Hello,

We sell teaching equipment to schools and want a small modular robot for pupils: two driven wheels, a castor module behind, and a holder on top for a phone, which is the robot's face. A contract manufacturer will assemble 8,000 a year by hand, with ordinary tools. It is a mid-priced product: cost matters, but it has to last for years.

Pupils rebuild it constantly. Wheels, castor and holder must come off and go on by hand, in four quarter-turn positions, and every joining face must fit every other. The driven sides must turn other modules too. Picked up by any one module, the robot must stay together.

With our phone fitted it must go into a shelf space 220 mm long, 170 wide and 240 high. Without the phone it may weigh 1.1 kg. It should reach 0.3 m/s on tables and short carpet, clear 10 mm, and drive a set distance or angle. A charge must last 4 hours. It recharges overnight, standing on its wheels, from a micro USB lead (plug body up to 10.6 x 8.5 mm).

Our phone is 143.8 x 72 x 8.4 mm and lies crosswise. Others are 70 to 80 mm wide, up to 8.5 mm thick and up to 0.25 kg. The phone tilts by hand from 20 to 55 degrees from upright and stays there. Starting and stopping must not tip the robot, at any phone angle and with the phone facing either way. Toy bricks should fit beside the holder (studs 4.8 mm across, 1.7 high, 8 apart).

The front must sense colour, light and nearby objects, and show the radio channel as a coloured light. One press there must stop the wheels.

Children will lean on it. 100 N on the top or on the castor module, or a 30 N knock on the phone, must break nothing. EN 71-1 applies: no small part may come loose.

## Design

## What a leaning child does to it

I plan for 970 g, so with a 0.25 kg phone it weighs 1.22 kg, or 12.0 N. Three cases set the structure:

- **Lean on the top's edge.** With a track of 139.4 mm and a lid radius of 35.2 mm, one wheel takes 100 x (69.7 + 35.2)/139.4 = 75 N. With its share of the weight, that is about 81 N.
- **Driving.** Speeding up at 0.37 m/s² takes 0.45 N. Carpet drag at a tenth of the weight takes 1.2 N. Together that is 1.65 N, or 0.045 N m at each wheel of 55 mm radius.
- **Lifting by one module.** The whole weight acts 55 mm from a joint: 12.0 x 0.055 = 0.66 N m.

## Two motors in 170 mm of width

| Choice | Taken | Alternative | Why it loses |
| --- | --- | --- | --- |
| Motor places | One above the other behind the axle, facing opposite ways | In line on the axle | Each motor is 48 mm long and the bulkheads are 53 mm apart. The robot would grow from 168 to 211 mm wide. |
| Wheel support | Ball bearings on a fixed axle | Wheel on the motor shaft | 81 N x 43 mm on a 4 mm shaft gives about 550 MPa |
| Axle | One, through both bulkheads | Two stubs | Each stub would put 81 x 43.6 = 3.5 N m of bending into a 2.5 mm plastic plate |
| Castor | Double omni wheel, 50 mm | Swivelling castor | It swings round at each reversal and pushes the tail aside, which spoils set distances |
| Joint | Magnets and tabs | Twist lock | The drive turns both ways, so one direction would unscrew it |

The body is a barrel 80 mm across with necks at the top and rear. All four joining faces lie 55 mm from its centre. The belly clears the floor by 55 - 40 = 15 mm, and the skid on the front shell by 10.3 mm.

## One face that fits every other

Each face has four tabs, each beside a recess. North and south magnets mirror each other, so any two faces attract in all four positions. Tab flanks lean 8 degrees and recess flanks 5. The fit is therefore close at the root only, and a module can be peeled off.

Eight magnet pairs at about 14 N give some 112 N, an estimate to be tested. About the rim, 32 mm out, that resists 3.6 N m, against 0.66 for lifting and 2.9 for a knock on the phone. Magnets 6 mm across in N35 would give 7 N a pair and only 1.8 N m. These are 7 mm across in N52, which has 1.49 times the pull: 7 x (7/6)² x 1.49 = 14 N. Only their 5.3 mm noses touch, so it may be less. A knock needs 2.9/(8 x 0.032) = 11.3 N; below that they must be larger. The magnets are stepped and go in from behind, so a shoulder keeps them from leaving through the face.

The wheel's rim begins 0.2 mm outside the face, clear of any other wheel. A rim that reached 10 mm further back, over the joint, would make the robot 148 mm wide, but the rims of two wheels would meet and they couldn't join. 148 + 2 x 10 = 168 mm still fits the shelf. The tyre's middle lies 14.7 mm outside the face, so a lean levers the joint with 81 x 14.7 mm = 1.2 N m, a third of what the magnets hold.

## From motor to floor

The bought gear motor gives 130 rpm and 0.06 N m rated, and has an encoder for distance and angle. A 17-tooth pinion drives a 34-tooth gear on the rotor hub:

- Speed: 65 rpm x π x 0.11 m = 0.37 m/s.
- Rated wheel torque: 0.06 x 2 x 0.9 = 0.108 N m, 2.4 times the need on carpet.
- The controller limits each motor to 0.2 V / 0.39 ohm = 0.51 A. The motor then gives 0.103 N m, or 15 N at the pinion's teeth.
- Outer bearing: 81 x 35.9/9.8 = 297 N, against a static rating of about 950 N for a 626.
- Axle, 6 mm: 81 x 43.6 N mm / 21.2 mm³ = 167 MPa, under half of the 400 or so at which this steel yields.

The centre of mass lies about 16 mm behind the axle, by estimate. The castor would lift at about 2 m/s² with our phone facing forwards. In the phone's worst pose it lifts at 0.57. The controller therefore takes 1 s for every change between rest and full speed, which asks 0.37 m/s².

## Gripping and tilting the phone

A sliding jaw presses the phone onto a fixed lip. The spring has 18 coils of 0.7 mm wire and a rate of 0.47 N/mm. It gives 7.8 N on a 70 mm phone and 12.5 N on an 80 mm one, against a phone weight of 2.5 N.

A rubber washer, 2.5 mm thick in a 2 mm gap, holds the tilt. I estimate 0.2 to 0.5 N m. An 80 mm phone leaning fully back needs 2.5 N x 20 mm = 0.05 N m. A keel in a slot of the lid stops the holder at 13.5 degrees. The other stop is at 62.4.

## Seeing, stopping and charging

Three colour and proximity sensors sit behind a dark window. A silicone boot joins each to its lens and keeps stray light out. Four lamps light a pulse-shaped guide above. A key below the sensors cuts the motor supply while it is pressed, and the wheels coast; the controller then keeps them stopped until a program is started anew. The key's pin stands 0.3 mm off its switch, so at rest it never holds the motors off.

The 2 Ah cell is taped to the main board over two shelves. The charging socket looks to the rear in a bay 11.2 mm wide. Four looms join cell, motors and boards, and none crosses a joint.

## Materials and tools for 8,000 sets

Six connectors a robot make 48,000 a year, so moulds pay. Moulded walls are about 2 mm with 0.6 degrees of draft, and more where mould halves shut on each other.

| Pieces | Material | Process |
| --- | --- | --- |
| Shells, charging bay, key, connectors and plates, wheels, magnet plates, castor halves, lid, holder, jaw | ABS | Injection moulding |
| Bulkheads | PA6-GF30 | Injection moulding, one slide |
| Rotor hubs / pinions | Acetal / PA6 | Injection moulding; hub seats then bored |
| Window, light guide / lenses | PC / acrylic | Injection moulding |
| Tyres / sensor boots | Natural rubber / silicone | Pressed in moulds |
| Jaw pads | EPDM | Die cut |
| Axle | 11SMnPb30 | Turned, ground, blackened |
| Jaw spring | Stainless 304 | Coiled |
| Boards | FR4 | Etched, placed, soldered |
| Motors, bearings, clips, magnets, omni wheel and pin, cell, foam tape, switches, screws, threaded insert, friction washer | – | Bought |

## Built from the front shell backwards

The front shell lies on its face, in a cradle with room for the skid. Window, light guide, key, sensor board and main board go in from behind. The axle then drops in with both drives already on it. The looms are plugged in, the top connector is laid in, and the rear shell closes everything with four screws. The same four screws open it for a new cell or motor. Wheels, castor and cap click on last.

## Check against the brief

| Target | Verdict |
| --- | --- |
| 220 x 170 x 240 mm | Met: 201 x 168 x 201; 203 high with the phone near its steepest, and still about 201 long with the cap turned round and the phone fully back |
| 1.1 kg without phone | Met by estimate: about 970 g |
| 0.3 m/s | 0.37 with 3.7 V at the motors; 0.3 needs 3.0 V there, and more on carpet. To be tested on carpet with a low cell; if too slow, the gear ratio must change |
| 10 mm clearance | Not shown: 10.3 mm as drawn, under the skid, but tyre squash and moulding scatter can use up 0.3, so the skid must sit higher |
| Set distance and angle | Encoders fitted; accuracy to be tested |
| Joining by hand, four positions, any face | Met: all pairs fit, and the rims of two joined wheels stay 0.4 mm apart; parting them by hand to be tested |
| Driven sides turn other modules | Same joint, 0.108 N m; to be tested |
| Holds together when lifted | 3.6 N m against 0.66; magnet force to be tested |
| 4 hours | To be tested: allows 2 Ah / 4 h = 0.5 A on average |
| Overnight charge, on its wheels | 2 Ah / 0.29 A = 7 h plus the final taper; to be tested |
| Phones 70 to 80 mm wide, 8.5 thick | Met for rounded backs: 66 to 82 wide, 9.5 mm throat. A square-edged back rides about 2 mm up the fixed jaw's bend, which leaves under 1 mm of lip: the bend must be tighter; to be tested |
| Tilt 20 to 55 degrees, holds | Range met: 13.5 to 62.4; friction to be tested |
| No tipping in any phone pose | Met on tables by estimate: in the worst pose the ramp asks 0.37 m/s² and the castor lifts at 0.57. Missed on carpet until the castor module has ballast; the key's coasting stop to be tested |
| Toy bricks | Met in front of and behind the phone; the two stud rows under its edge lack height for a full brick at most tilts: the pivot must rise, unless the buyer can do without them |
| Sensing, channel light, stop key | Provided; sensing range to be tested |
| 100 N and 30 N | By the sums below the joints stay shut and the skid catches a lean; strength, and a fall after a push on the phone or a lean on the castor's tail or flank, to be tested |
| EN 71-1 | To be tested, above all the lenses and jaw pads, which only adhesive holds, and the magnets, which are dangerous if swallowed |
| Hand assembly, years of use | Screws, glue and light presses; life to be tested |
| Middle price | Not costed; to be done before release |

The weak spots are my own trade-offs:

- **Tipping.** With the cap turned round, a 0.25 kg phone and the holder fully back, I estimate that the castor lifts at 0.57 m/s². That counts the skid's 9 g ahead of the axle, which the magnets at the rear joint nearly balance. A ramp of 0.6 s would ask 0.62. Rather than carry ballast, the controller takes 1 s, which asks 0.37 m/s². That ramp, and the key's coasting stop, which escapes it, have to be tested in this pose. Setting off backwards on carpet fails: 0.09 N m of drive lifts the castor, and with the centre of mass about 0.08 m up the weight holds only 1.22 x 0.57 x 0.08 = 0.06. The castor module needs ballast after all; 1.1 kg leaves about 130 g.
- **Leaning beside the rear joint.** The castor wheel takes 52 N there, which bends the joint with 52 x 50.5 = 2.6 N m. Magnets of 7 N a pair would hold 1.8, and the belly would settle on the floor. At 14 N they hold 3.6.
- **Leaning ahead of the axle.** This tips the robot forwards by 10.5 degrees, onto the skid low on the front shell. The skid reaches 65 mm ahead of the axle. Tipped, it stands on the floor 55 mm ahead, and the lid's edge is only 48 mm ahead, so the robot goes no further. The skid takes 100 x 48/55 = 87 N. Where it leaves the shell that makes about 20 MPa, half of what ABS bears; to be tested.
- **Leaning on the castor's tail.** The tail reaches 30 mm behind the middle of the castor wheel, and nothing catches a lean there. 100 N only 20 mm behind it makes 100 x 0.020 = 2.0 N m, against 12.0 x 0.0895 = 1.1 from the weight. The robot then turns over backwards, and that fall has to be tested. So does the one sideways, from 100 N on the flank 20 mm off the castor wheel's middle: 1.1 N m against 0.6.
- **Top connector seat.** I estimate that it carries 115 N lastingly, a thin margin over 100 for a guess. Its stress under a lean at the lid's edge has to be worked out, and the pads under it enlarged if need be.
- **Phone knock.** A knock from behind first tilts the holder to its front stop. 30 N at the upper edge of an 80 mm phone, 98 mm above the joint, then makes 2.9 N m. At 7 N a magnet pair the cap would come off. At 14 N it stays: 8 x 14 x 0.032 = 3.6 N m. Pupils must try whether they can still part the modules. A push of 30 N that lasts still turns the whole robot over, with 30 x 0.208 = 6.2 N m against less than 1 from its weight, so that fall has to be tested.
- **Lamps.** The 5 V supply at its full 0.35 A takes 1.75 W, nearly the whole average current, so the controller dims the lamps to a fifth, or 0.35 W.
- **Fixed jaw.** It is only 1.4 mm thick and will creep. Each millimetre costs 0.47 N of grip. How far it creeps in years must be calculated, and may call for a thicker jaw.
- **Cell.** Nothing in the robot places it sideways on its tape, and a pouch cell crushed against a screw boss can catch fire. A jig, pinned in the main board's screw holes, therefore centres it at the factory, and another comes with every replacement cell. It helps only if it is used, so the hazard stays open until the front shell has ribs that keep the cell off the bosses.

The jig is a tool and has no place in the model that follows. I release no robots until it is made and the ribs, the ballast, the higher skid and the tighter jaw bend are drawn.

design.py (build123d, millimetres) builds the pieces and their assembly, and ends with product, the parts list, where each made piece names the folder of its shop programs. Its other words: bodies: what moves as one, the first standing still; joins: how the copies of a body hold; joints: a tree, each at 0 in the pose drawn; holds_by: the pair that keeps a setting, or hand, or load; flexible: thin and springy; stops: copies that meet at the end of a range; couples: gears, screws, belts and cables; followers: pushed along until they touch; rolls: how it runs on the floor; springs: their two ends; cables: drawn only; order: each copy with the way it comes from, and how far; show: about six seconds of the product at work; along: threaded on before the wire is fixed; prop: only held or worked on; yearly: how many are made in a year; spec: the ratings, loads, sizes and flows of such a product; drives: what moves each axis; tools: tool points with their payload. Part 1 of 3:

FILE: design.py
"""Fable Go: a two-wheeled modular classroom robot with a castor module and a phone holder."""

import functools
import math
from bisect import bisect
from itertools import accumulate

from build123d import *


# ---- Mouldings and their screws
WALL, ROOT_R = 2, 0.5  # the radius at the roots of ribs and bosses
DRAFT, SHUT_DRAFT = 0.6, 3  # degrees; more at the edges of openings where the mould's halves shut on each other
SLOPE = math.tan(math.radians(DRAFT))
FIT = 0.1  # play a side between mouldings
GLUE = 0.05  # bond line
SMALL_D, SMALL_PILOT, SMALL_CLEAR, SMALL_WELL, SMALL_BOSS = 2.2, 1.8, 2.4, 4.7, 4.8  # ST2.2 screws
LARGE_D, LARGE_PILOT, LARGE_CLEAR, LARGE_WELL, LARGE_BOSS = 2.9, 2.3, 3.2, 6.2, 5.8  # ST2.9 screws
SCREW_L, SHORT_SCREW_L = 9.5, 6.5
WELL_OUTSIDE, WELL_FLOOR = 7.2, 2
SPIGOT_D, SPIGOT_H = 3.9, 1  # a boss locates in the floor of its well

# ---- Body: a barrel along x and two necks, about the middle of the axle
AXLE_Z = 55
FACE = 55  # centre to every connector face
BARREL_R, BARREL_END_R, BARREL_HALF = 40, 36.8, 44
NECK_R, MOUTH_R, MOUTH_EDGE = 39.7, 35, 0.7
ROTOR_GAP = 0.8  # the barrel's ends are relieved round the rotors
SHELL_SCREW_X, SHELL_SCREW_Z = 29, 30.5
SHELL_SCREWS = [(i * SHELL_SCREW_X, k * SHELL_SCREW_Z) for i in (-1, 1) for k in (-1, 1)]
BOSS_CORE = 18  # depth of the pilot holes in long bosses
LABEL_X, LABEL_Z, LABEL_W, LABEL_H, LABEL_DEPTH = 13, 47, 19, 9.4, 0.5
LEDGE_X, LEDGE_W, LEDGE_Y = 11, 14, 28  # pads behind the top connector and the castor's
SHELF_X, SHELF_W, SHELF_T = 14, 10, 1.3  # two shelves carry the cell
SKID_X, SKID_REACH, SKID_LOW, SKID_HIGH, SKID_WEB, SKID_T, SKID_BEVEL = 24, 65, -44, -33, -35, 2, 0.6  # catches a lean ahead of the axle before the lid's edge passes it

# ---- Charging bay and power switch, underneath
USB_X, USB_Z, USB_HOLE_W, USB_HOLE_H = 16, -33.5, 8.4, 3.3  # a micro USB B socket looks to the rear, so the lead lies level and the robot charges on its wheels
PLUG_W, PLUG_T, PLUG_PLAY = 10.6, 8.5, 0.3  # the largest body of a micro USB B plug
BAY_WALL, BAY_LEVEL, BAY_L = 1.4, 26.5, 35  # its roof is level at first, then leads the lead out
SWITCH_X, SWITCH_SLOT_W, SWITCH_SLOT_Y, SWITCH_SLOT_T = -12, 4.6, -5.1, 2.6  # the switch's body covers this slot from inside
SWITCH_FLAT_W, SWITCH_FLAT_Z = 12, -39
SWITCH_Z, SWITCH_L, SWITCH_W, SLIDER_W, SLIDER_L, SLIDER_TRAVEL = -33.9, 8.6, 4.4, 2, 4, 2
SWITCH_LEGS, SWITCH_LEG_HOLE = 8.2, 1.5

# ---- Fable connector: its face is z = 0, its body lies below
CONN_R, CONN_BACK_R, CONN_DEPTH = 32.3, 34.8, 14.3
CONN_CONE = (CONN_BACK_R - CONN_R) / CONN_DEPTH
TAB_H, TAB_W, TAB_INSIDE, TAB_PLAY = 10.2, 7.3, 27, 0.2
TAB_FLANK, TAB_RAKE, RECESS_FLANK = 8, 10, 5  # degrees: a tab's flanks and inner face lean more than its recess, so it fits at the root and a module peels off
SLOT_R, SLOT_LAND, SLOT_DEPTH = 30.7, 11.5, 2.6  # four rim slots that take the lips of a neck
NOTCH_W, NOTCH_DEPTH = 7.9, 11.2  # in a neck, for the tabs of the next module
INDEX_W, INDEX_DEPTH, INDEX_L = 1.6, 0.8, 12.3
CONN_SCREW_R, CONN_WELL, CONN_SEAT, SOCKET_H = 17, 2.8, 4.4, 1
MAGNET_D, MAGNET_H, MAGNET_NOSE_D, MAGNET_NOSE_H = 7, 3.5, 5.3, 0.8
MAGNET_X, MAGNET_Y = 19.2, 4.7  # a north and a south pole inward of each tab, so any two connectors attract in all four positions
PLATE_BACK = CONN_DEPTH + WALL
RECESS_WALL, HUB_BOX_WALL = 1.8, 1.2

# ---- Sensor window, key and light guide
WINDOW_W, WINDOW_H, WINDOW_Z = 66.6, 17.3, -3
CHIN_TOP_W, CHIN_W, CHIN_Z, CHIN_BLEND = 24, 10.8, -27.3, 5
KEY_TOP, KEY_W, CHIN_RIM, KEY_SUNK = -14.3, 15, 1.4, 0.7
KEY_PLAY, KEY_WALL, KEY_FLANGE, KEY_PIN_D, KEY_TRAVEL = 0.2, 1.2, 0.8, 2, 0.2
KEY_LASH = 0.3  # between the key's pin and the switch's button, so that the key at rest never holds the switch down
CLICK_Z, CLICK_L, CLICK_W, CLICK_BODY, CLICK_H, CLICK_D = -17.8, 4.2, 3.2, 1.8, 2.5, 2.4  # the tactile switch under the key
PANE_T, FLANGE_W, PANE_BACK = 3.3, 1.3, 22
LENS_X, LENS_Y, LENS_SEAT_D, LENS_D, LENS_RISE, LENS_T = 24.7, -37.5, 8.4, 6, 0.6, 1
LENS_FLAT = 3.6  # a flat on the flange leaves room for the gate's stub
BOOT_D, BOOT_BORE, BOOT_SEPTUM, BOOT_SQUEEZE = 6.3, 4.9, 0.8, 0.2  # a boot from each sensor to its lens parts sender from receiver and shuts out the lamps
CHIP_L, CHIP_W, CHIP_H = 4, 2.4, 1.3  # APDS-9960
LENSES = [-LENS_X, 0, LENS_X]
SENDER_X, SENDER_Z, SENDER_D = 6.4, -6.8, 5
HEADLIGHT_X = 12.5
PULSE_Z, PULSE_W, PULSE_H, PULSE_LINE, PULSE_SLIT = 17.4, 22, 16.8, 2, 1
PULSE_STEM, PULSE_PEAK, PULSE_KNEE = 1.5, 3.3, 4.4
LAMPS = [(-7, PULSE_Z), (-1.3, PULSE_Z + 4.3), (7, PULSE_Z), (1.3, PULSE_Z - 4.3)]  # one behind each arm and peak

# ---- Boards and cell
BOARD_T = 1.6
SENSOR_Y, SENSOR_W, SENSOR_LOW, SENSOR_HIGH, SENSOR_HEAD_W, SENSOR_TOP = -29.5, 58, -11.5, 6, 40, 24
SENSOR_CHIN_W, SENSOR_CHIN = 7.4, -20.6  # a tongue carries the key's switch
SENSOR_SCREWS = [(-15.5, 11), (15.5, 11)]
MAIN_Y, MAIN_W, MAIN_LOW, MAIN_HIGH = -7.6, 48, -36, 31
MAIN_SCREWS = [(i * 20.3, k * 27) for i in (-1, 1) for k in (-1, 1)]
TONGUE_W = 12  # a tongue on top carries the left motor's socket
SENSOR_CORNER, MAIN_CORNER = 1.5, 0.8
MOTOR_PLUG_Z, MOTOR_PLUG_H = 31.5, 7.3  # the motors' sockets stand above and below the motors, open to a finger from behind
TOP_PLUG_X, CELL_PLUG_Z, LOOM_PLUG_Z, SENSOR_PLUG_X, SENSOR_PLUG_Z, PLUG_H = 12.5, 25.3, 20, -4, 9, 2.2  # keyed sockets of cell and sensor loom
CELL_W, CELL_L, CELL_T, TAPE_W, TAPE_L, TAPE_T = 34, 52, 10, 28, 40, 1

# ---- Wheel drive: heights are distances from the middle of the body
MODULE, PINION_TEETH, GEAR_TEETH, BACKLASH, PRESSURE_ANGLE = 0.8, 17, 34, 0.16, 20
RATIO = GEAR_TEETH / PINION_TEETH
CENTRES, MOTOR_ANGLE = MODULE * (PINION_TEETH + GEAR_TEETH) / 2 + FIT, 45  # opened for the scatter of moulded teeth
MOTOR_AT = (CENTRES * math.cos(math.radians(MOTOR_ANGLE)), CENTRES * math.sin(math.radians(MOTOR_ANGLE)))
BULKHEAD_X, BULKHEAD_T, BULKHEAD_HALF, BULKHEAD_FRONT = 26.5, 2.5, 26.5, 22
BULKHEAD_SHOULDER, NOSE_ROOT, NOSE_HALF = 23.5, 30, 18
TOE_HALF, TOE_GAP = 17, 0.3  # a toe stands behind each end of the sensor board and takes a hard press on the key
TOE_Y = SENSOR_Y + BOARD_T + TOE_GAP
EAR_W, EAR_T, EAR_SLOT = 7, 2.5, 0.6  # the shell's screws clamp two ears of each bulkhead, on the bosses' spigots
CHANNEL_WALL, CHANNEL_GRIP, CHANNEL_TOP = 1.3, 2.5, 28
AXLE_BOSS_D, AXLE_BOSS_IN, AXLE_BOSS_OUT, AXLE_RIB_T = 9.6, 5, 1.7, 1.8
PRESS = 0.1  # interference of mouldings on steel
AXLE_D, AXLE_L, AXLE_CHAMFER, AXLE_BORE = 6, 99, 0.5, 6.1  # one fixed axle runs through both bulkheads, so they bear no bending
AXLE_X, JOURNAL_L = BULKHEAD_X + BULKHEAD_T + AXLE_BOSS_OUT, 16
CLIP_GROOVE_D, CLIP_GROOVE_W, CLIP_D, CLIP_T, CLIP_GAP = 4, 0.75, 9, 0.7, 3.3  # DIN 6799
CLIP_X = AXLE_X + JOURNAL_L + FIT
BEARING_D, BEARING_W, BEARING_RING, BEARING_SHOULDER = 19, 6, 10.2, 17.4  # 626
BEARINGS_X = [AXLE_X + FIT, AXLE_X + JOURNAL_L - FIT - BEARING_W]
HUB_D = 23
GEARBOX_D, GEARBOX_L, CAN_D, CAN_L, ENCODER_L = 25, 21, 24.4, 19, 11
MOTOR_PILOT, MOTOR_HOLES, MOTOR_TAP, ENCODER_PLUG_X = 7, 17, 5, 9
SHAFT_D, SHAFT_FLAT, SHAFT_L, PINION_W = 4, 3.5, 11.5, 8
SPIN_RIGHT, SPIN_LEFT = 34, -13

# ---- Wheel: the connector face is z = 0, the outside looks to -z
RIM_R, RIM_LIP_R, RIM_BORE_R, RIM_IN, RIM_OUT, RIM_BEVEL, RIM_ROUND = 49.5, 45, 42.5, -0.2, -29.2, 3.4, 5  # all outside the face, clear of any other wheel
RIM_MID = (RIM_IN + RIM_OUT) / 2
BEAD_R, RIM_RIB = 48, 1.4  # the rim is a channel under the tyre
DISC_R, DISC_Z, DOME_R, DOME_Z, BAY_Z = 31.3, -15.3, 11, -17.8, -16.8  # the hub's face rises to the dome; within a pair of spokes it rises less
SPOKES, SPOKE_BACK, SPOKE_CREST = 8, -WALL - FIT, -19
SPOKE_ROWS = [(SPOKE_BACK, 4), (-13.5, 3.75), (-16.4, 2.4), (SPOKE_CREST, 0.2)]  # z, half width: a ridge, which runs to a point on the rim's bore
BEND_AT, BEND_SPREAD = 23.5, 1.7  # the centre of the bend that joins a pair of spokes, and how much wider its flanks spread
SPOKE_CORE_W, SPOKE_CORE_Z, SPOKE_CORE_R = 3.8, -15, 21  # spokes are cored from behind, and the magnet plate's arms close them
HUB_RING_R, HUB_RING_W, HUB_RING_DEPTH = 9.4, 1, 0.4
WHEEL_WELL_D, WHEEL_HEAD_Z, WHEEL_SEAT_Z = 5, -14.8, -12
MAGNET_PLATE_R, BACKING_L, BACKING_T = 30, 5, 1.2  # the plate fills the hub, and a rib stands behind each magnet
ARM_R = RIM_BORE_R - 0.9  # the arms leave room for the gate's stub
TYRE_R, TYRE_EDGE_R, TYRE_W, TREAD_W, TYRE_BREAK = AXLE_Z, 54.3, 28, 26.4, 0.6
TYRE_STRETCH = 0.7  # its bore is moulded so much a side under the rim
TREADS, TREAD_FLOOR_R, TREAD_LINE_W, TREAD_LINE_DEPTH = 24, 53.8, 0.6, 0.25  # a fine line runs round the middle
TREAD_CUTS = [(4.3, 6.8, 0), (1.1, 3.3, 180 / TREADS)]  # notch and sipe: width, distance from the middle, angle
TYRE_TURN_RIGHT, TYRE_TURN_LEFT = 0, 8

# ---- Castor module: arches that stand on its seam, which runs back from the mouth and curves down round the wheel
# The seam's y, z and half width; the top's crown y and z, fullness and lean; the bottom's uncut keel z, fullness and lean
CASTOR_ROWS = [(FACE, 0, MOUTH_R, FACE, MOUTH_R, 2, 0, -MOUTH_R, 2, 0),
               (63, 0, 36.4, 63, 36.4, 2, 0, -36.4, 2, 0),
               (72, 0, 37.6, 72, 37.6, 2, 0, -37.6, 2, 0),
               (82, 0.6, 38.1, 82, 38.3, 2, 0, -40, 2.1, 0.3),
               (93, 1.3, 37.3, 94.3, 37.9, 2.1, 0.5, -45, 2.3, 0.8),
               (104, 1.6, 35.3, 107.9, 35.5, 2.4, 4, -54, 2.5, 1.5),
               (110.8, 1.1, 32.5, 121.6, 30.8, 2.7, 12, -62, 2.7, 2.4),
               (118.1, -0.4, 28, 128.3, 24.6, 2.8, 20, -72, 2.9, 3.5),
               (122.2, -3, 24.7, 133.1, 11.2, 2.6, 34, -78, 3, 3.9),
               (125.3, -8.5, 21.7, 134, -0.5, 2.6, 43, -82, 3.1, 3.8),
               (128.1, -20, 18.4, 134.7, -17, 2.5, 53, -82, 3.1, 3),
               (130.4, -40, 15.8, 135.6, -40, 2.4, 59, -78, 3.1, 1.8)]
CASTOR_STEPS, PAST_SEAM, CASTOR_FLOOR, CASTOR_DECK = 32, 0.5, -38.5, 2.5  # the top's ribs end at the deck
SEAM_LAND = 0.6  # blunts the top's edge, where the seam meets the tail at a slant
CASTOR_SCREWS = [(i * x, y, z) for x, y, z in ((16, 79, 13), (19.2, 116.5, 4)) for i in (-1, 1)]  # z: where boss and well meet
OMNI_Y, OMNI_R, OMNI_W, OMNI_HUB_R, OMNI_ARM_T = 105.5, 25, 28, 10.6, 9
OMNI_Z = OMNI_R - AXLE_Z
ROLLERS, ROLLER_ROW, ROLLER_R, ROLLER_L, ROLLER_PIN, ROLLER_GAP = 4, 7, 6.8, 22.6, 2.5, 0.4
PIN_D, PIN_L = 5, 36
SADDLE_W, SADDLE_T, POST_T, GUSSET_W, RIB_T, TIE_ANGLE = 9, 5.2, 2.4, 9, 1.4, 30

# ---- Cap
LID_R, LID_H, LID_EDGE = 35.2, 3.9, 1.6
STUD_D, STUD_H, STUD_PITCH, STUD_REACH = 4.8, 1.7, 8, 31  # LEGO stud pattern
STUD_FREE_X, STUD_FREE_Y = 16, -16  # no studs under the holder
LID_TOP = AXLE_Z + FACE + CONN_DEPTH + LID_H
PIVOT_Y, PIVOT_Z, PIVOT_CLEAR = 13, 138, 3.2
LUG_W, LUG_R, LUG_FOOT = 7, 4.6, 6
LID_RIB_H, LUG_CORE_W, LUG_CORE_L = 9.5, 2.8, 6.8  # ribs take the lug's moment to the four screws
GUIDE_W, GUIDE_FRONT, GUIDE_BACK, GUIDE_DEPTH = 7.6, -3.4, 4.4, 3.9  # the holder's keel runs in this slot, and its floor stops the phone just short of the studs

# ---- Phone holder, drawn on its side: x runs back from its face, y up from the lower pad, z across
TILT, TILT_RANGE = 30, [-32.4, 16.5]
PHONE_L, PHONE_W, PHONE_T, PHONE_CORNER, PHONE_BACK = 143.8, 72, 8.4, 9, 5.5
SCREEN_L, SCREEN_W, SCREEN_T = 110.6, 62.2, 0.6
PHONE_KEY_X, PHONE_KEY_L, PHONE_KEY_W, PHONE_KEY_H = -24.5, 8.5, 1.6, 0.3
HOLDER_W, HOLDER_WALL, HOLDER_TOP = 26, 1.8, 60
PIVOT = (6.9, 11)
ROCKER = [(0, 1.5), (13.2, 7.6), (22.5, 20)]  # three points of the arc underneath
HOLDER_BACK = 20  # depth at the top
THROAT, LIP_H, LIP_T = 9.5, 2.8, 1.2  # the phone stands on the jaws' pads, against their lips
JAW_BEND, JAW_T, TOP_JAW_BEND = 6, 1.4, 3  # the fixed jaw is a thin lip that follows the phone's rounded back
JAW_HEEL, HEEL_H, JAW_NECK = 2, 6.4, 4.5
KEEL_AT, KEEL_W, KEEL_T, KEEL_L = (-3.1, -0.2), 7, 3, 4.9  # a central stem under the fixed jaw
PAD_W, PAD_L, PAD_T, PAD_SEAT, PAD_CORNER = 3.2, 24, 0.5, 0.4, 1  # a rubber pad in each jaw
STEM_W, STEM_T, FOOT_Y, FOOT_T, JAW_TRAVEL = 21.6, 2.6, 28, 2.5, 10
SPRING_D, SPRING_WIRE, SPRING_COILS, SPRING_FREE = 7, 0.7, 18, 46.5  # 6 N on a phone 66 wide, 13.4 N at 82
STEM_X = HOLDER_WALL + 2 * FIT
SPRING_X = STEM_X + STEM_T + 0.4 + SPRING_D / 2
CHAMBER_X = SPRING_X + SPRING_D / 2 + 0.5
SPRING_L = HOLDER_TOP - HOLDER_WALL - FOOT_Y - FOOT_T
HOLDER_SCREWS = [(16.5, 27), (16.4, 55.5)]
HEEL_CORE_AT, HEEL_CORE_D = (4, 5.9), 2.6
PIVOT_WEBS = [(0, 3.3), (55, 4), (122, 3.3)]  # tie the pivot's boss to the walls: direction, half width
PIVOT_BOSS, PIVOT_SEAT, PIVOT_SCREW_L, INSERT_D, INSERT_L = 9.4, 8.5, 16, 4, 4
FRICTION_D, FRICTION_T, FRICTION_GAP = 9, 2.5, 2  # a rubber washer, squeezed by a fifth: 0.2 to 0.5 N m

UP = (Align.CENTER, Align.CENTER, Align.MIN)
DOWN = (Align.CENTER, Align.CENTER, Align.MAX)
FAR = 60  # reach of cuts that run right through
FRONT = Plane.XZ  # sketches in x and z; its normal looks to -y
TOP_FACE = Location((0, 0, FACE))
REAR_FACE = Location((0, FACE, 0), (-90, 0, 0))
MATED = Rot(180, 0, 0)  # from a connector to the one that it holds
NORTH_SPOTS, SOUTH_SPOTS = ([Rot(0, 0, 90 * k) * Pos(MAGNET_X, y) for k in range(4)] for y in (-MAGNET_Y, MAGNET_Y))


# ---------------------------------------------------------------- Shared features
def turned(points):
    """A solid of revolution about z from (r, z) points; a third number rounds that corner."""
    with BuildPart() as solid:
        with BuildSketch(Plane.XZ) as profile:
            Polygon(*[corner[:2] for corner in points], align=None)
            for r, z, radius in (corner for corner in points if len(corner) > 2):
                fillet(profile.vertices().sort_by_distance((r, z, 0))[0], radius)
        revolve(axis=Axis.Z)
    return solid.part


def post(d, tip, root, draft=DRAFT):
    """A round boss along z, d across at its tip and wider towards its root; also the pin that cores a hole."""
    return turned([(0, tip), (d / 2, tip), (d / 2 + abs(root - tip) * math.tan(math.radians(draft)), root), (0, root)])


def pilot(d, mouth, floor):
    """A cored hole along z, d across where the screw grips."""
    return post(d + 0.1 - 2 * abs(floor - mouth) * SLOPE, floor, mouth)


def wedge(first, second):
    """A block between two rectangles (x0, x1, y0, y1, z)."""
    with BuildPart() as block:
        for x0, x1, y0, y1, z in (first, second):
            with BuildSketch(Plane.XY.offset(z)):
                Polygon((x0, y0), (x1, y0), (x1, y1), (x0, y1), align=None)
        loft(ruled=True)
    return block.part


def rib(x0, x1, y0, y1, tip, root, draft=DRAFT):
    """A rib along z with these sides at its tip, and draft towards its root."""
    grow = abs(root - tip) * math.tan(math.radians(draft))
    (x0, x1), (y0, y1) = sorted((x0, x1)), sorted((y0, y1))
    return wedge((x0, x1, y0, y1, tip), (x0 - grow, x1 + grow, y0 - grow, y1 + grow, root))


def four(shape, start=0):
    return [Rot(0, 0, start + 90 * k) * shape for k in range(4)]


def at_screws(shape):
    return four(Pos(CONN_SCREW_R, 0) * shape, 45)


def at_magnets(shape):
    return [spot * shape for spot in NORTH_SPOTS + SOUTH_SPOTS]


@functools.cache
def tab():
    root_r = CONN_R - FIT
    with BuildPart() as finger:
        with BuildSketch(Plane.YZ.offset(TAB_INSIDE)):
            with Locations((-FIT - TAB_W / 2, 0)):
                Trapezoid(TAB_W, TAB_H, 90 - TAB_FLANK, align=(Align.CENTER, Align.MIN))
        extrude(amount=MOUTH_R - TAB_INSIDE)
        split(bisect_by=Plane.YZ.offset(TAB_INSIDE).rotated((0, TAB_RAKE, 0)))
        Cone(root_r, root_r - TAB_H * CONN_CONE, TAB_H, align=UP, rotation=(0, 0, 90), mode=Mode.INTERSECT)
    return finger.part


def recess(grow=0):
    """The room for a mating tab; grown, the box round it."""
    inside, outside, depth = TAB_INSIDE - TAB_PLAY - grow, FIT + TAB_W + TAB_PLAY + grow, TAB_H + TAB_PLAY + grow
    flank, rake = (depth * math.tan(math.radians(angle)) for angle in (RECESS_FLANK, DRAFT))
    return wedge((inside, BARREL_R, -FIT - grow, outside, 0), (inside + rake, BARREL_R, flank - FIT - grow, outside - flank, -depth))


def rim_slots(shrink=0):
    """The four slots round a connector's face; shrunk, the lips of a neck that lie in them."""
    with BuildPart() as slot:
        with BuildSketch():
            with Locations((SLOT_LAND + shrink, SLOT_LAND + shrink)):
                Rectangle(BARREL_R, BARREL_R, align=Align.MIN)
            Circle(SLOT_R + shrink, mode=Mode.SUBTRACT)
        extrude(amount=shrink - SLOT_DEPTH)
    return four(slot.part)


def notches(lean=0):
    """The four notches in the mouth of a neck."""
    return four(wedge((SLOT_R, BARREL_R + 2, 0, NOTCH_W, 0), (SLOT_R + 0.2, BARREL_R + 1.8, lean, NOTCH_W - 1, -NOTCH_DEPTH)))


def magnet_body(grow=0):
    """In its place under a connector's face."""
    nose, base = MAGNET_NOSE_D / 2 + grow, MAGNET_D / 2 + grow
    return turned([(0, 0), (nose, 0), (nose, -MAGNET_NOSE_H), (base, -MAGNET_NOSE_H), (base, -MAGNET_H), (0, -MAGNET_H)])


def magnet_pockets():
    return at_magnets(magnet_body(FIT))


def connector_boss(root):
    """One of the four bosses that a connector is screwed to."""
    with BuildPart() as boss:
        add(post(LARGE_BOSS, -CONN_SEAT, root))
        add(pilot(LARGE_PILOT, -CONN_SEAT, -CONN_DEPTH), mode=Mode.SUBTRACT)
    return boss.part


def well(seat, way, length):
    """The hole for an ST2.2 screw whose floor bears on a boss at z = seat; it opens towards way, -1 or 1."""
    floor = seat + way * (SPIGOT_H + WELL_FLOOR)
    return turned([(0, seat), (SPIGOT_D / 2 + FIT, seat), (SPIGOT_D / 2 + FIT, seat + way * (SPIGOT_H + FIT)), (SMALL_CLEAR / 2, seat + way * (SPIGOT_H + FIT)),
                   (SMALL_CLEAR / 2, floor), (SMALL_WELL / 2 - FIT, floor), (SMALL_WELL / 2 - FIT + length * SLOPE, floor + way * length), (0, floor + way * length)])


def spigot_boss(seat, way, length):
    """The boss under that well, with its spigot."""
    tip = seat + way * SPIGOT_H
    return turned([(0, tip), (SPIGOT_D / 2, tip), (SPIGOT_D / 2, seat), (SMALL_BOSS / 2 + FIT, seat), (SMALL_BOSS / 2 + FIT + length * SLOPE, seat - way * length), (0, seat - way * length)])


# ---------------------------------------------------------------- Connectors
def connector_room():
    cone = lambda z: CONN_R - z * CONN_CONE - WALL
    step = -SLOT_DEPTH - WALL
    with BuildPart() as room:
        add(turned([(0, -WALL), (SLOT_R - WALL, -WALL), (SLOT_R - WALL + 0.4, step), (cone(step - 1), step - 1), (cone(-CONN_DEPTH), -CONN_DEPTH), (0, -CONN_DEPTH)]))
        add(four(recess(RECESS_WALL)) + at_screws(post(LARGE_WELL + 2.8, -CONN_SEAT - SOCKET_H, 0)), mode=Mode.SUBTRACT)
    return room.part


@functools.cache
def make_connector():
    with BuildPart() as connector:
        Cone(CONN_BACK_R, CONN_R, CONN_DEPTH, align=DOWN, rotation=(0, 0, 45))
        add(connector_room(), mode=Mode.SUBTRACT)
        add(four(tab()))
        add(four(recess()) + rim_slots() + magnet_pockets(), mode=Mode.SUBTRACT)
        add(at_screws(post(LARGE_BOSS + 2 * FIT, -CONN_SEAT, -CONN_SEAT - SOCKET_H)), mode=Mode.SUBTRACT)
        with PolarLocations(CONN_SCREW_R, 4, 45):
            CounterBoreHole(LARGE_CLEAR / 2, LARGE_WELL / 2, CONN_WELL, CONN_SEAT)
        # the index groove behind one tab runs out towards the face
        floor, side = CONN_R + INDEX_L * CONN_CONE - INDEX_DEPTH - 0.2, -FIT - TAB_W / 2
        add(wedge((CONN_R + 0.3, BARREL_R, side - INDEX_W / 2 - FIT, side + INDEX_W / 2 + FIT, -FIT), (floor, BARREL_R, side - INDEX_W / 2, side + INDEX_W / 2, -INDEX_L)), mode=Mode.SUBTRACT)
    return connector.part


def make_connector_plate():
    with BuildPart() as plate:
        with BuildSketch(Plane.XY.offset(-CONN_DEPTH)):
            Circle(CONN_BACK_R)
        extrude(amount=-WALL)
        chamfer(plate.edges().group_by(Axis.Z)[0], 0.3)
        add(at_screws(connector_boss(-CONN_DEPTH)))
    return plate.part


# ---------------------------------------------------------------- Body
def bulge(middle_r, end_r, half, inset, start, edge=0):
    """A barrel about z whose side is one arc, from z = start to half, where its edge may be rounded."""
    with BuildPart() as barrel:
        with BuildSketch(Plane.XZ) as profile:
            with BuildLine():
                ThreePointArc((end_r - inset, -half), (middle_r - inset, 0), (end_r - inset, half))
                Polyline((end_r - inset, half), (0, half), (0, -half), (end_r - inset, -half))
            make_face()
            if edge:
                fillet(profile.vertices().group_by(Axis.Y)[-1].sort_by(Axis.X)[-1], edge)
            if start > -half:
                split(bisect_by=Plane.XZ.offset(-start), keep=Keep.BOTTOM)
        revolve(axis=Axis.Z)
    return barrel.part


@functools.cache
def barrel(inset=0):
    return Rot(0, 90, 0) * bulge(BARREL_R, BARREL_END_R, BARREL_HALF, inset, -BARREL_HALF)


@functools.cache
def neck(inset=0):
    return bulge(NECK_R, MOUTH_R, FACE, inset, 0, 0 if inset else MOUTH_EDGE)


def rear_neck(inset=0):
    return Rot(-90, 0, 0) * Rot(0, 0, -90) * neck(inset)


@functools.cache
def skin(side, inset=0):
    """The front (-1) or rear (1) half of the body, solid; its cut ends lean by the draft."""
    ends = wedge((-BARREL_HALF, BARREL_HALF, -FAR, FACE, 0), (FACE * SLOPE - BARREL_HALF, BARREL_HALF - FACE * SLOPE, -FAR, FACE - FACE * SLOPE, -side * FACE))
    with BuildPart() as half:
        add([barrel(inset), neck(inset)])
        if side > 0:
            add(rear_neck(inset))
        add(FRONT.location * ends, mode=Mode.INTERSECT)
    return half.part


def forward(sketch, draft=0):
    """A front outline, drawn out along -y through the wall."""
    with BuildPart() as prism:
        extrude(FRONT.offset(PANE_BACK) * sketch, amount=BARREL_R + 1 - PANE_BACK, dir=(0, -1, 0), taper=draft)
    return prism.part


def window_outline(grow=0):
    with BuildSketch() as outline:
        with Locations((0, WINDOW_Z)):
            SlotOverall(WINDOW_W + 2 * grow, WINDOW_H + 2 * grow)
        top, low = CHIN_TOP_W / 2 + grow, CHIN_W / 2 + grow
        Polygon((-top, WINDOW_Z), (-low, CHIN_Z - grow), (low, CHIN_Z - grow), (top, WINDOW_Z), align=None)
        fillet(outline.vertices().filter_by(lambda v: CHIN_Z + 1 < v.Y < WINDOW_Z and abs(v.X) < top), CHIN_BLEND - grow)
        fillet(outline.vertices().group_by(Axis.Y)[0], 1.2 + grow)
    return outline.sketch


def pulse_outline(grow=0):
    line, stem, top = PULSE_LINE / 2, PULSE_STEM / 2, PULSE_H / 2
    half = [(stem, top), (-PULSE_PEAK, top), (-PULSE_KNEE, line), (-PULSE_W / 2, line), (-PULSE_W / 2, -line), (PULSE_STEM - PULSE_KNEE, -line),
            (-stem - PULSE_SLIT, top - PULSE_LINE), (-stem, top - PULSE_LINE)]
    with BuildSketch() as outline:
        with Locations((0, PULSE_Z)):
            Polygon(*half, *[(-x, -y) for x, y in half], align=None)
        if grow:
            offset(amount=grow, kind=Kind.INTERSECTION)
        fillet(outline.vertices().filter_by(lambda v: abs(v.X) > PULSE_W / 3), 0.8)
    return outline.sketch


def key_outline(grow=0):
    top, low = KEY_W / 2, CHIN_W / 2 - CHIN_RIM
    with BuildSketch() as outline:
        Polygon((-top, KEY_TOP), (-low, CHIN_Z + CHIN_RIM), (low, CHIN_Z + CHIN_RIM), (top, KEY_TOP), align=None)
        if grow:
            offset(amount=grow, kind=Kind.INTERSECTION)
        fillet(outline.vertices(), 0.6)
    return outline.sketch


def switch_slot(depth=-SWITCH_SLOT_Y, shrink=0):
    """The slot for the power switch's slider starts at the seam; shrunk, the tongue that closes it behind the slider."""
    half = SWITCH_SLOT_W / 2 - shrink
    return FRONT.location * rib(SWITCH_X - half, SWITCH_X + half, -BARREL_R - 2, MAIN_LOW, depth, 0, SHUT_DRAFT)


def switch_flat(side):
    """A flat round the slider, for a fingertip."""
    return FRONT.location * rib(SWITCH_X - SWITCH_FLAT_W / 2, SWITCH_X + SWITCH_FLAT_W / 2, -BARREL_R - 2, SWITCH_FLAT_Z, 0, -side * BARREL_R)


def bay_slot():
    """The rear shell's opening for the charging bay; it starts at the seam."""
    half = PLUG_W / 2 + PLUG_PLAY + BAY_WALL + GLUE
    return FRONT.location * rib(USB_X - half, USB_X + half, -BARREL_R - 2, -CELL_L / 2, -BAY_L - GLUE, 0)


def rotor_rooms(side):
    """Running room round both rotors, in one half of the barrel."""
    disc, back, r = FACE - PLATE_BACK - 1, FACE - CONN_DEPTH, CONN_BACK_R + ROTOR_GAP
    with BuildPart() as room:
        add(Rot(0, 90, 0) * turned([(0, disc), (r, disc), (r, back), (r - CONN_DEPTH * CONN_CONE, FACE), (0, FACE)]))
        split(bisect_by=FRONT, keep=Keep.TOP if side < 0 else Keep.BOTTOM)
    return [room.part, room.part.mirror(Plane.YZ)]


def ledges(side):
    """Pads under the top connector's plate."""
    top = FACE - PLATE_BACK - FIT - 0.1
    return [FRONT.location * rib(x - LEDGE_W / 2, x + LEDGE_W / 2, top - 1.6, top, -side * LEDGE_Y, -side * BARREL_R) for x in (-LEDGE_X, LEDGE_X)]


def channels(side):
    """Ribs that guide the bulkheads; behind the seam the motors leave room for the outer ones only."""
    inner, outer, low = BULKHEAD_X - FIT, BULKHEAD_X + BULKHEAD_T + FIT, BULKHEAD_HALF - CHANNEL_GRIP
    ease = BULKHEAD_FRONT * SLOPE
    with BuildPart() as channel:
        if side < 0:
            add(rib(inner - ease - CHANNEL_WALL, outer + ease + CHANNEL_WALL, low, CHANNEL_TOP, EAR_T, BARREL_R))
            add(rib(SHELL_SCREW_X - CHANNEL_WALL / 2, SHELL_SCREW_X + CHANNEL_WALL / 2, SHELL_SCREW_Z, BARREL_END_R + 0.5, EAR_T, BARREL_R))  # braces the screw's boss
            add(rib(inner, outer, 0, BULKHEAD_HALF + FIT, BULKHEAD_FRONT + GLUE, 0), mode=Mode.SUBTRACT)
        else:
            add(rib(outer + ease, outer + ease + CHANNEL_WALL, low, CHANNEL_TOP, 0, -BARREL_R))
    pair = [channel.part, channel.part.mirror(Plane.YZ)]
    return [FRONT.location * Rot(0, 0, turn) * one for one in pair for turn in (0, 180)]


def on_front(places, shape):
    return [FRONT.location * Pos(x, z) * shape for x, z in places]


def skid():
    """Two runners and the web between them, drawn forward from the seam, with bevelled tips."""
    half, edge = SKID_T / 2, SKID_BEVEL
    blades = [(x - half, x + half, SKID_LOW, SKID_HIGH, SKID_REACH) for x in (-SKID_X, SKID_X)]
    blades.append((-SKID_X, SKID_X, SKID_WEB - half, SKID_WEB + half, SKID_REACH - SKID_T))
    return [FRONT.location * one for x0, x1, z0, z1, tip in blades
            for one in (rib(x0, x1, z0, z1, tip - edge, 0), rib(x0 + edge, x1 - edge, z0 + edge, z1 - edge, tip, tip - edge, 45))]


@functools.cache
def make_front_shell():
    with BuildPart() as room:
        add(skin(-1, WALL))
        add([TOP_FACE * lip for lip in rim_slots(2 * FIT)] + ledges(-1) + channels(-1), mode=Mode.SUBTRACT)
        add(on_front(SENSOR_SCREWS, post(SMALL_BOSS, -SENSOR_Y, BARREL_R)) + on_front(MAIN_SCREWS, post(SMALL_BOSS - 0.2, -MAIN_Y, BARREL_R)), mode=Mode.SUBTRACT)
        add(on_front(SHELL_SCREWS, post(SMALL_BOSS + 2 * FIT, EAR_T, BARREL_R)), mode=Mode.SUBTRACT)
        shelf = -CELL_L / 2 - 3 * FIT
        add(on_front([(-SHELF_X, shelf), (SHELF_X, shelf)], rib(-SHELF_W / 2, SHELF_W / 2, -SHELF_T, 0, TAPE_T - MAIN_Y, BARREL_R)), mode=Mode.SUBTRACT)
    with BuildPart() as shell:
        add(skin(-1))
        add(skid())
        add([room.part, *rotor_rooms(-1)], mode=Mode.SUBTRACT)
        add(on_front(SHELL_SCREWS, post(SPIGOT_D, -SPIGOT_H, EAR_T)))
        add(on_front(SHELL_SCREWS, pilot(SMALL_PILOT, -SPIGOT_H, BOSS_CORE)), mode=Mode.SUBTRACT)
        add(on_front(SENSOR_SCREWS, pilot(SMALL_PILOT, -SENSOR_Y, SHORT_SCREW_L - BOARD_T + 0.6 - SENSOR_Y)), mode=Mode.SUBTRACT)
        add(on_front(MAIN_SCREWS, pilot(SMALL_PILOT, -MAIN_Y, BOSS_CORE - 2 - MAIN_Y)), mode=Mode.SUBTRACT)
        add([TOP_FACE * notch for notch in notches()] + [switch_slot(), switch_flat(-1)], mode=Mode.SUBTRACT)
        add([forward(window_outline(), DRAFT), forward(pulse_outline())], mode=Mode.SUBTRACT)
    return shell.part


@functools.cache
def make_rear_shell():
    with BuildPart() as room:
        add(skin(1, WALL))
        add([face * lip for face in (TOP_FACE, REAR_FACE) for lip in rim_slots(2 * FIT)] + ledges(1) + channels(1), mode=Mode.SUBTRACT)
        add(on_front(SHELL_SCREWS, post(WELL_OUTSIDE, 0, -BARREL_R)), mode=Mode.SUBTRACT)
    with BuildPart() as label:
        with Locations((LABEL_X, 0, LABEL_Z)):
            Box(LABEL_W, FAR, LABEL_H, align=(Align.CENTER, Align.MIN, Align.CENTER))
        add(neck(LABEL_DEPTH), mode=Mode.SUBTRACT)
    with BuildPart() as tongue:
        add(switch_slot(-SWITCH_SLOT_Y - SWITCH_SLOT_T, FIT))
        add(barrel(), mode=Mode.INTERSECT)
        add([barrel(WALL), switch_flat(-1)], mode=Mode.SUBTRACT)
    with BuildPart() as shell:
        add(skin(1))
        add([room.part, *rotor_rooms(1), bay_slot(), switch_flat(1)], mode=Mode.SUBTRACT)
        add(tongue.part)
        add(on_front(SHELL_SCREWS, well(0, -1, BARREL_R)) + [label.part], mode=Mode.SUBTRACT)
        add([TOP_FACE * notch for notch in notches()] + [REAR_FACE * notch for notch in notches(0.2)], mode=Mode.SUBTRACT)
    return shell.part


@functools.cache
def belly(inset=0):
    with BuildPart() as both:
        add([barrel(inset), rear_neck(inset)])
    return both.part


def bay_room(grow=0):
    """The room for the charging plug, open downwards; grown, the hood over it."""
    half, roof = PLUG_W / 2 + PLUG_PLAY + grow, USB_Z + PLUG_T / 2 + PLUG_PLAY + grow
    start, knee, low = -WALL * grow / BAY_WALL, BAY_LEVEL + 0.4 * grow, -BARREL_R - 2
    with BuildPart() as room:
        with BuildSketch(Plane.YZ.offset(USB_X)):
            Polygon((-FAR, low), (knee + roof - low, low), (knee, roof), (-FAR, roof), align=None)
        extrude(amount=PLUG_W, both=True)
        add(rib(USB_X - half, USB_X + half, start, FAR, roof + 1, low), mode=Mode.INTERSECT)
    return room.part


def socket_hole():
    with BuildPart() as hole:
        with BuildSketch(FRONT.offset(-1)):
            with Locations((USB_X, USB_Z)):
                RectangleRounded(USB_HOLE_W, USB_HOLE_H, 0.6)
        extrude(amount=FAR)
    return hole.part


def make_charging_bay():
    half, under = PLUG_W / 2 + PLUG_PLAY + BAY_WALL, (Align.CENTER, Align.MIN, Align.MAX)
    with BuildPart() as flange:
        with Locations((USB_X, -WALL - FLANGE_W, 0)):
            Box(2 * (half + FLANGE_W), WALL + BAY_L + 2 * FLANGE_W, FAR, align=under)
        add(belly(WALL + GLUE), mode=Mode.INTERSECT)
    with BuildPart() as hood:
        add(bay_room(BAY_WALL))
        add(belly((WALL + PANE_T) / 2), mode=Mode.INTERSECT)
    with BuildPart() as bay:
        with Locations((USB_X, FIT, 0)):
            Box(2 * half, BAY_L - FIT, FAR, align=under)
        add(belly(), mode=Mode.INTERSECT)
        add(flange.part)
        add(belly(PANE_T), mode=Mode.SUBTRACT)
        add(hood.part)
        add([bay_room(), socket_hole()], mode=Mode.SUBTRACT)
    return bay.part


def barrel_radius(x):
    return BARREL_R - (BARREL_R - BARREL_END_R) * (x / BARREL_HALF) ** 2


def make_sensor_window():
    with BuildPart() as flange:
        add(forward(window_outline(FLANGE_W), DRAFT))
        add(barrel(WALL + GLUE), mode=Mode.INTERSECT)
    with BuildPart() as window:
        add(forward(window_outline(-FIT), DRAFT))
        add(barrel(), mode=Mode.INTERSECT)
        add(flange.part)
        add([barrel(PANE_T), forward(key_outline(-FIT), -DRAFT)], mode=Mode.SUBTRACT)
        add(on_front([(x, 0) for x in LENSES], post(LENS_SEAT_D, -LENS_Y, BARREL_R + 1)), mode=Mode.SUBTRACT)
        with BuildSketch(FRONT):
            with Locations(*[(x, 0) for x in LENSES]):
                Circle(BOOT_D / 2 + FIT)
            with Locations((-SENDER_X, SENDER_Z), (SENDER_X, SENDER_Z)):
                Circle(SENDER_D / 2)
        extrude(amount=FAR, mode=Mode.SUBTRACT)
    return window.part


def make_key():
    """It steps the radio channel, and stops the wheels."""
    with BuildPart() as flange:
        add(forward(key_outline(KEY_FLANGE)))
        add(barrel(PANE_T), mode=Mode.INTERSECT)
    with BuildPart() as hollow:
        add(forward(key_outline(FIT - KEY_PLAY - KEY_WALL), DRAFT))
        add(barrel(KEY_SUNK + KEY_WALL), mode=Mode.INTERSECT)
        add(on_front([(0, CLICK_Z)], post(KEY_PIN_D, CLICK_H + KEY_LASH - SENSOR_Y, BARREL_R)), mode=Mode.SUBTRACT)
    with BuildPart() as key:
        add(forward(key_outline(FIT - KEY_PLAY), DRAFT))
        add(barrel(KEY_SUNK), mode=Mode.INTERSECT)
        add(flange.part)
        add([barrel(PANE_T + KEY_WALL), hollow.part], mode=Mode.SUBTRACT)
    return key.part


def make_sensor_boot():
    """It stands on the sensor board, over a sensor whose sender and receiver lie along x."""
    high = SENSOR_Y - LENS_Y + BOOT_SQUEEZE
    with BuildPart() as boot:
        Cylinder(BOOT_D / 2, high, align=UP)
        Box(CHIP_L, CHIP_W, CHIP_H, align=UP, mode=Mode.SUBTRACT)
        with BuildSketch(Plane.XY.offset(CHIP_H)):
            Circle(BOOT_BORE / 2)
            Rectangle(BOOT_SEPTUM, BOOT_D, mode=Mode.SUBTRACT)
        extrude(amount=high, mode=Mode.SUBTRACT)
    return boot.part


def make_sensor_lens():
    rim, edge = LENS_SEAT_D / 2 - GLUE, LENS_D / 2
    with BuildPart() as lens:
        with BuildSketch(Plane.XZ):
            with BuildLine():
                Polyline((0, LENS_T + LENS_RISE), (0, 0), (rim, 0), (rim, LENS_T), (edge, LENS_T))
                TangentArc((0, LENS_T + LENS_RISE), (edge, LENS_T), tangent=(1, 0))
            make_face()
        revolve(axis=Axis.Z)
        split(bisect_by=Plane.YZ.offset(LENS_FLAT), keep=Keep.BOTTOM)
    return lens.part


def make_light_guide():
    with BuildSketch() as back:
        with Locations((0, PULSE_Z)):
            RectangleRounded(PULSE_W + 2 * FLANGE_W, PULSE_H + 2 * FLANGE_W, 2)
    with BuildPart() as flange:
        add(forward(back.sketch))
        add(neck(WALL + GLUE), mode=Mode.INTERSECT)
    with BuildPart() as guide:
        add(forward(pulse_outline(-FIT)))
        add(neck(), mode=Mode.INTERSECT)
        add(flange.part)
        add(neck(PANE_T), mode=Mode.SUBTRACT)
    return guide.part


# ---------------------------------------------------------------- Boards and cell
def sensor_corners():
    """The sensor board's outline, seen from its parts side, which is the front."""
    half = [(SENSOR_CHIN_W / 2, SENSOR_CHIN), (SENSOR_CHIN_W / 2, SENSOR_LOW), (SENSOR_W / 2, SENSOR_LOW), (SENSOR_W / 2, SENSOR_HIGH),
            (SENSOR_HEAD_W / 2, SENSOR_HIGH), (SENSOR_HEAD_W / 2, SENSOR_TOP)]
    return half + [(-x, z) for x, z in half[::-1]]


def board(corners, radius, holes):
    with BuildPart() as bare:
        with BuildSketch() as outline:
            Polygon(*corners, align=None)
            fillet(outline.vertices(), radius)
            with Locations(*holes):
                Circle(SMALL_CLEAR / 2, mode=Mode.SUBTRACT)
        extrude(amount=BOARD_T)
    return bare.part


def make_sensor_board():
    return board(sensor_corners(), SENSOR_CORNER, SENSOR_SCREWS)

def main_corners():
    """The main board's outline, seen from its parts side, which is the back."""
    half = [(MAIN_W / 2, MAIN_LOW), (MAIN_W / 2, MAIN_HIGH), (TONGUE_W / 2, MAIN_HIGH), (TONGUE_W / 2, -MAIN_LOW)]
    return half + [(-x, z) for x, z in half[::-1]]


def make_main_board():
    with BuildPart() as main:
        add(board(main_corners(), MAIN_CORNER, MAIN_SCREWS))
        with Locations((-SWITCH_X, SWITCH_Z)), GridLocations(SWITCH_LEGS, 0, 2, 1):
            Hole(SWITCH_LEG_HOLE / 2)
    return main.part


def make_key_switch_body():
    with BuildPart() as body:
        Box(CLICK_L, CLICK_W, CLICK_BODY, align=UP)
        with Locations((0, 0, CLICK_BODY / 2 - KEY_TRAVEL)):
            Cylinder(CLICK_D / 2 + GLUE, CLICK_BODY, align=UP, mode=Mode.SUBTRACT)
    return body.part


def make_key_switch_button():
    with BuildPart() as button:
        with Locations((0, 0, CLICK_H)):
            Cylinder(CLICK_D / 2, CLICK_H - CLICK_BODY / 2, align=DOWN)
    return button.part


def make_power_switch_body():
    """It lies on the board, its slider looking to -y."""
    with BuildPart() as body:
        Box(SWITCH_L, SWITCH_W, SWITCH_W, align=UP)
        with Locations((0, 0, SWITCH_W / 2)):
            Box(SLIDER_W + SLIDER_TRAVEL, SWITCH_W, SLIDER_W + FIT, align=(Align.CENTER, Align.MAX, Align.CENTER), mode=Mode.SUBTRACT)
    return body.part


def make_power_switch_slider():
    with BuildPart() as slider:
        with Locations((-SLIDER_TRAVEL / 2, -GLUE, SWITCH_W / 2)):
            Box(SLIDER_W, SWITCH_W / 2 + SLIDER_L, SLIDER_W, align=(Align.CENTER, Align.MAX, Align.CENTER))
    return slider.part


def make_cell():
    with BuildPart() as cell:
        Box(CELL_W, CELL_L, CELL_T, align=UP)
        fillet(cell.edges().filter_by(Axis.Y), 0.3 * CELL_T)
    return cell.part


def make_foam_tape():
    with BuildPart() as tape:
        Box(TAPE_W, TAPE_L, TAPE_T, align=UP)
    return tape.part


# ---------------------------------------------------------------- Wheel drive
def gear_outline(teeth):
    """Involute teeth, the first one on +x."""
    pitch = MODULE * teeth / 2
    base, tip, root = pitch * math.cos(math.radians(PRESSURE_ANGLE)), pitch + MODULE, pitch - 1.25 * MODULE
    involute = lambda r: math.tan(math.acos(base / r)) - math.acos(base / r)
    half = lambda r: (math.pi * MODULE - BACKLASH) / (4 * pitch) + involute(pitch) - involute(max(r, base))
    polar = lambda r, a: (r * math.cos(a), r * math.sin(a))
    radii, step = [root + (tip - root) * k / 5 for k in range(6)], math.tau / teeth
    with BuildSketch() as outline:
        with BuildLine():
            for a in (k * step for k in range(teeth)):
                Spline(*[polar(r, a - half(r)) for r in radii])
                ThreePointArc(polar(tip, a - half(tip)), polar(tip, a), polar(tip, a + half(tip)))
                Spline(*[polar(r, a + half(r)) for r in radii[::-1]])
                ThreePointArc(polar(root, a + half(root)), polar(root, a + step / 2), polar(root, a + step - half(root)))
        make_face()
    return outline.sketch


def shaft_section(tight=0):
    with BuildSketch() as section:
        Circle((SHAFT_D - tight) / 2)
        with Locations((SHAFT_FLAT - (SHAFT_D + tight) / 2, 0)):
            Rectangle(SHAFT_D, SHAFT_D, align=(Align.MIN, Align.CENTER), mode=Mode.SUBTRACT)
    return section.sketch


def motor_holes():
    return [(Pos(*MOTOR_AT) * Rot(0, 0, MOTOR_ANGLE) * Pos(0, y * MOTOR_HOLES / 2)).position for y in (-1, 1)]


def ear_pins(start, end):
    """Pins along y through both ears of a bulkhead: the round eye locates it, and the slot takes up the scatter between the shell's bosses."""
    eye, d = SHELL_SCREW_X - BULKHEAD_X, SPIGOT_D + 2 * FIT
    with BuildPart() as pins:
        with BuildSketch(FRONT.offset(-end)):
            with Locations((-SHELL_SCREW_Z, eye)):
                Circle(d / 2)
            with Locations((SHELL_SCREW_Z, eye)):
                SlotCenterToCenter(EAR_SLOT, d)
        extrude(amount=end - start)
    return pins.part


def make_bulkhead():
    nose = FACE - PLATE_BACK - GLUE
    half = [(TOE_HALF, TOE_Y), (TOE_HALF, -BULKHEAD_FRONT), (BULKHEAD_HALF, -BULKHEAD_FRONT), (BULKHEAD_HALF, BULKHEAD_SHOULDER), (NOSE_HALF, NOSE_ROOT), (NOSE_HALF, nose)]
    eye, reach, lean = SHELL_SCREW_X - BULKHEAD_X, BULKHEAD_HALF - CHANNEL_GRIP - 1, EAR_W * SLOPE
    with BuildPart() as ears:
        with BuildSketch(FRONT):
            with Locations((-SHELL_SCREW_Z + EAR_W / 4, eye), (SHELL_SCREW_Z - EAR_W / 4, eye)):
                SlotCenterToCenter(EAR_W / 2, EAR_W)
        extrude(amount=FAR, both=True)
        add([wedge((-FAR, FAR, -EAR_T, 0, eye), (-FAR, FAR, lean - EAR_T, -lean, eye + way * EAR_W)) for way in (-1, 1)], mode=Mode.INTERSECT)
    with BuildPart() as bulkhead:
        with BuildSketch() as outline:
            Polygon(*half, *[(-x, y) for x, y in half[::-1]], align=None)
            fillet(outline.vertices(), 1)
            with Locations((0, -BULKHEAD_FRONT + 8)):
                SlotOverall(30, 7, mode=Mode.SUBTRACT)  # lightening slot
        extrude(amount=BULKHEAD_T)
        add([ears.part, post(AXLE_BOSS_D, -AXLE_BOSS_IN, 0), post(AXLE_BOSS_D, AXLE_X - BULKHEAD_X, BULKHEAD_T)])  # the outer boss bears on the inner ring only
        add(rib(-reach, reach, -(EAR_T + AXLE_RIB_T) / 2, (AXLE_RIB_T - EAR_T) / 2, 1 - AXLE_BOSS_IN, 0))
        add([ear_pins(-EAR_T - 1, 1), post(AXLE_BORE, AXLE_X - BULKHEAD_X, -AXLE_BOSS_IN)], mode=Mode.SUBTRACT)
        with Locations((0, 0, -AXLE_BOSS_IN)):
            Cone(AXLE_BORE / 2 + 0.5, AXLE_BORE / 2, 0.5, align=UP, mode=Mode.SUBTRACT)
        with Locations(MOTOR_AT):
            Hole(MOTOR_PILOT / 2 + GLUE)
        with Locations(*[(p.X, p.Y, BULKHEAD_T) for p in motor_holes()]):
            CounterSinkHole(1.6, 3.4, counter_sink_angle=90)  # ISO 10642 M3
    return bulkhead.part


def make_axle():
    with BuildPart() as axle:
        Cylinder(AXLE_D / 2, AXLE_L)
        chamfer(axle.edges().filter_by(GeomType.CIRCLE), AXLE_CHAMFER)
        with BuildSketch(Plane.XY.offset(CLIP_X), Plane.XY.offset(-CLIP_X - CLIP_GROOVE_W)):
            Circle(AXLE_D)
            Circle(CLIP_GROOVE_D / 2, mode=Mode.SUBTRACT)
        extrude(amount=CLIP_GROOVE_W, mode=Mode.SUBTRACT)
    return axle.part


def make_pinion():
    with BuildPart() as pinion:
        extrude(gear_outline(PINION_TEETH), amount=PINION_W)
        extrude(shaft_section(PRESS), amount=PINION_W, mode=Mode.SUBTRACT)
        Cone(SHAFT_D / 2 + 0.3, SHAFT_D / 2 - 0.1, 0.4, align=UP, mode=Mode.SUBTRACT)
    return pinion.part


def make_rotor_hub():
    low, high = BEARINGS_X[0] - FACE, BEARINGS_X[1] + BEARING_W - FACE
    seat, step = (BEARING_D - PRESS) / 2, BEARING_SHOULDER / 2
    with BuildPart() as hub:
        with BuildSketch(Plane.XY.offset(-CONN_DEPTH)):
            Circle(CONN_BACK_R)
        extrude(amount=-WALL)
        extrude(Pos(0, 0, low) * gear_outline(GEAR_TEETH), amount=-PLATE_BACK - low)
        add([post(HUB_D, high, -CONN_DEPTH), *at_screws(connector_boss(-CONN_DEPTH))])
        add(turned([(0, low), (seat + 0.4, low), (seat, low + 0.4), (seat, low + BEARING_W), (step, low + BEARING_W), (step + 0.1, high - BEARING_W),
                    (seat, high - BEARING_W), (seat, high - 0.4), (seat + 0.4, high), (0, high)]), mode=Mode.SUBTRACT)
    return hub.part


def make_motor():
    end = -GEARBOX_L - CAN_L
    with BuildPart() as motor:
        Cylinder(GEARBOX_D / 2, GEARBOX_L, align=DOWN)
        Cylinder(MOTOR_PILOT / 2, BULKHEAD_T, align=UP)
        with Locations((0, 0, -GEARBOX_L)):
            Cylinder(CAN_D / 2, CAN_L, align=DOWN)
        with Locations((0, 0, end)):
            Cylinder(MOTOR_PILOT / 2, ENCODER_L - 3, align=DOWN)
        with Locations((0, 0, end - 2)):
            Cylinder(CAN_D / 2 - 0.5, BOARD_T, align=DOWN)  # encoder board
        with Locations((0, 0, end - 5)):
            Cylinder(6, 3, align=DOWN)  # its magnet
        with Locations((ENCODER_PLUG_X, 0, end - 2 - BOARD_T)):
            Box(4, 10, 4.2, align=DOWN)  # its six-way socket
        with Locations((0, -MOTOR_HOLES / 2), (0, MOTOR_HOLES / 2)):
            Cylinder(1.5, MOTOR_TAP, align=DOWN, mode=Mode.SUBTRACT)
        Cylinder(SHAFT_D / 2 + 0.02, 4 * BULKHEAD_T, mode=Mode.SUBTRACT)
    return motor.part


def make_motor_shaft():
    with BuildPart() as shaft:
        with Locations((0, 0, SHAFT_L - PINION_W)):
            Cylinder(SHAFT_D / 2, PINION_W, align=DOWN)
        extrude(Pos(0, 0, SHAFT_L - PINION_W) * shaft_section(), amount=PINION_W)
    return shaft.part


# ---------------------------------------------------------------- Wheel
def spoke_pair(way):
    """Two spokes and their bend, about +x: all within their outer flanks (-1), or the bay between them (1)."""
    angle = math.pi / SPOKES
    with BuildPart() as pair:
        for rows in (SPOKE_ROWS[:2], SPOKE_ROWS[1:]):
            for z, half in rows:
                centre = BEND_AT + way * half * BEND_SPREAD
                r = centre * math.sin(angle) - way * half
                x, y = centre - r * math.sin(angle), r * math.cos(angle)
                far = (RIM_R, y + (RIM_R - x) * math.tan(angle))
                with BuildSketch(Plane.XY.offset(z)):
                    with BuildLine():
                        ThreePointArc((x, y), (centre - r, 0), (x, -y))
                        Polyline((x, -y), (far[0], -far[1]), far, (x, y))
                    make_face()
            loft()
    return pair.part


def wheel_hub(face=BAY_Z):
    return turned([(0, 0), (CONN_R, 0), (CONN_R, SPOKE_BACK), (DISC_R, DISC_Z), (DOME_R, face), (0, face)])


def rim_profile(inset=0):
    """(r, z) along the bore of the rim, from the inner side to the outer; inset, along the floor of its channel."""
    lip, bore, knee, blend = RIM_LIP_R + inset * 0.45, RIM_BORE_R + inset, RIM_BEVEL + inset * 0.4, RIM_ROUND - inset
    edge = (inset / 2,) if inset else ()
    return [(bore, RIM_IN - inset, *edge), (bore - 0.3, SPOKE_BACK), (bore, RIM_OUT + knee, blend), (lip, RIM_OUT + inset, *edge)]


def hub_boxes(grow=0):
    """The blocks inside a wheel's hub that hold its recesses and carry its tabs."""
    wall = HUB_BOX_WALL + grow
    return (four(rib(TAB_INSIDE - TAB_PLAY - wall, MOUTH_R, -FIT - wall, FIT + TAB_W + TAB_PLAY + wall, 0, DISC_Z))
            + four(rib(TAB_INSIDE - grow, MOUTH_R, -FIT - TAB_W - grow, 0, 0, DISC_Z)))
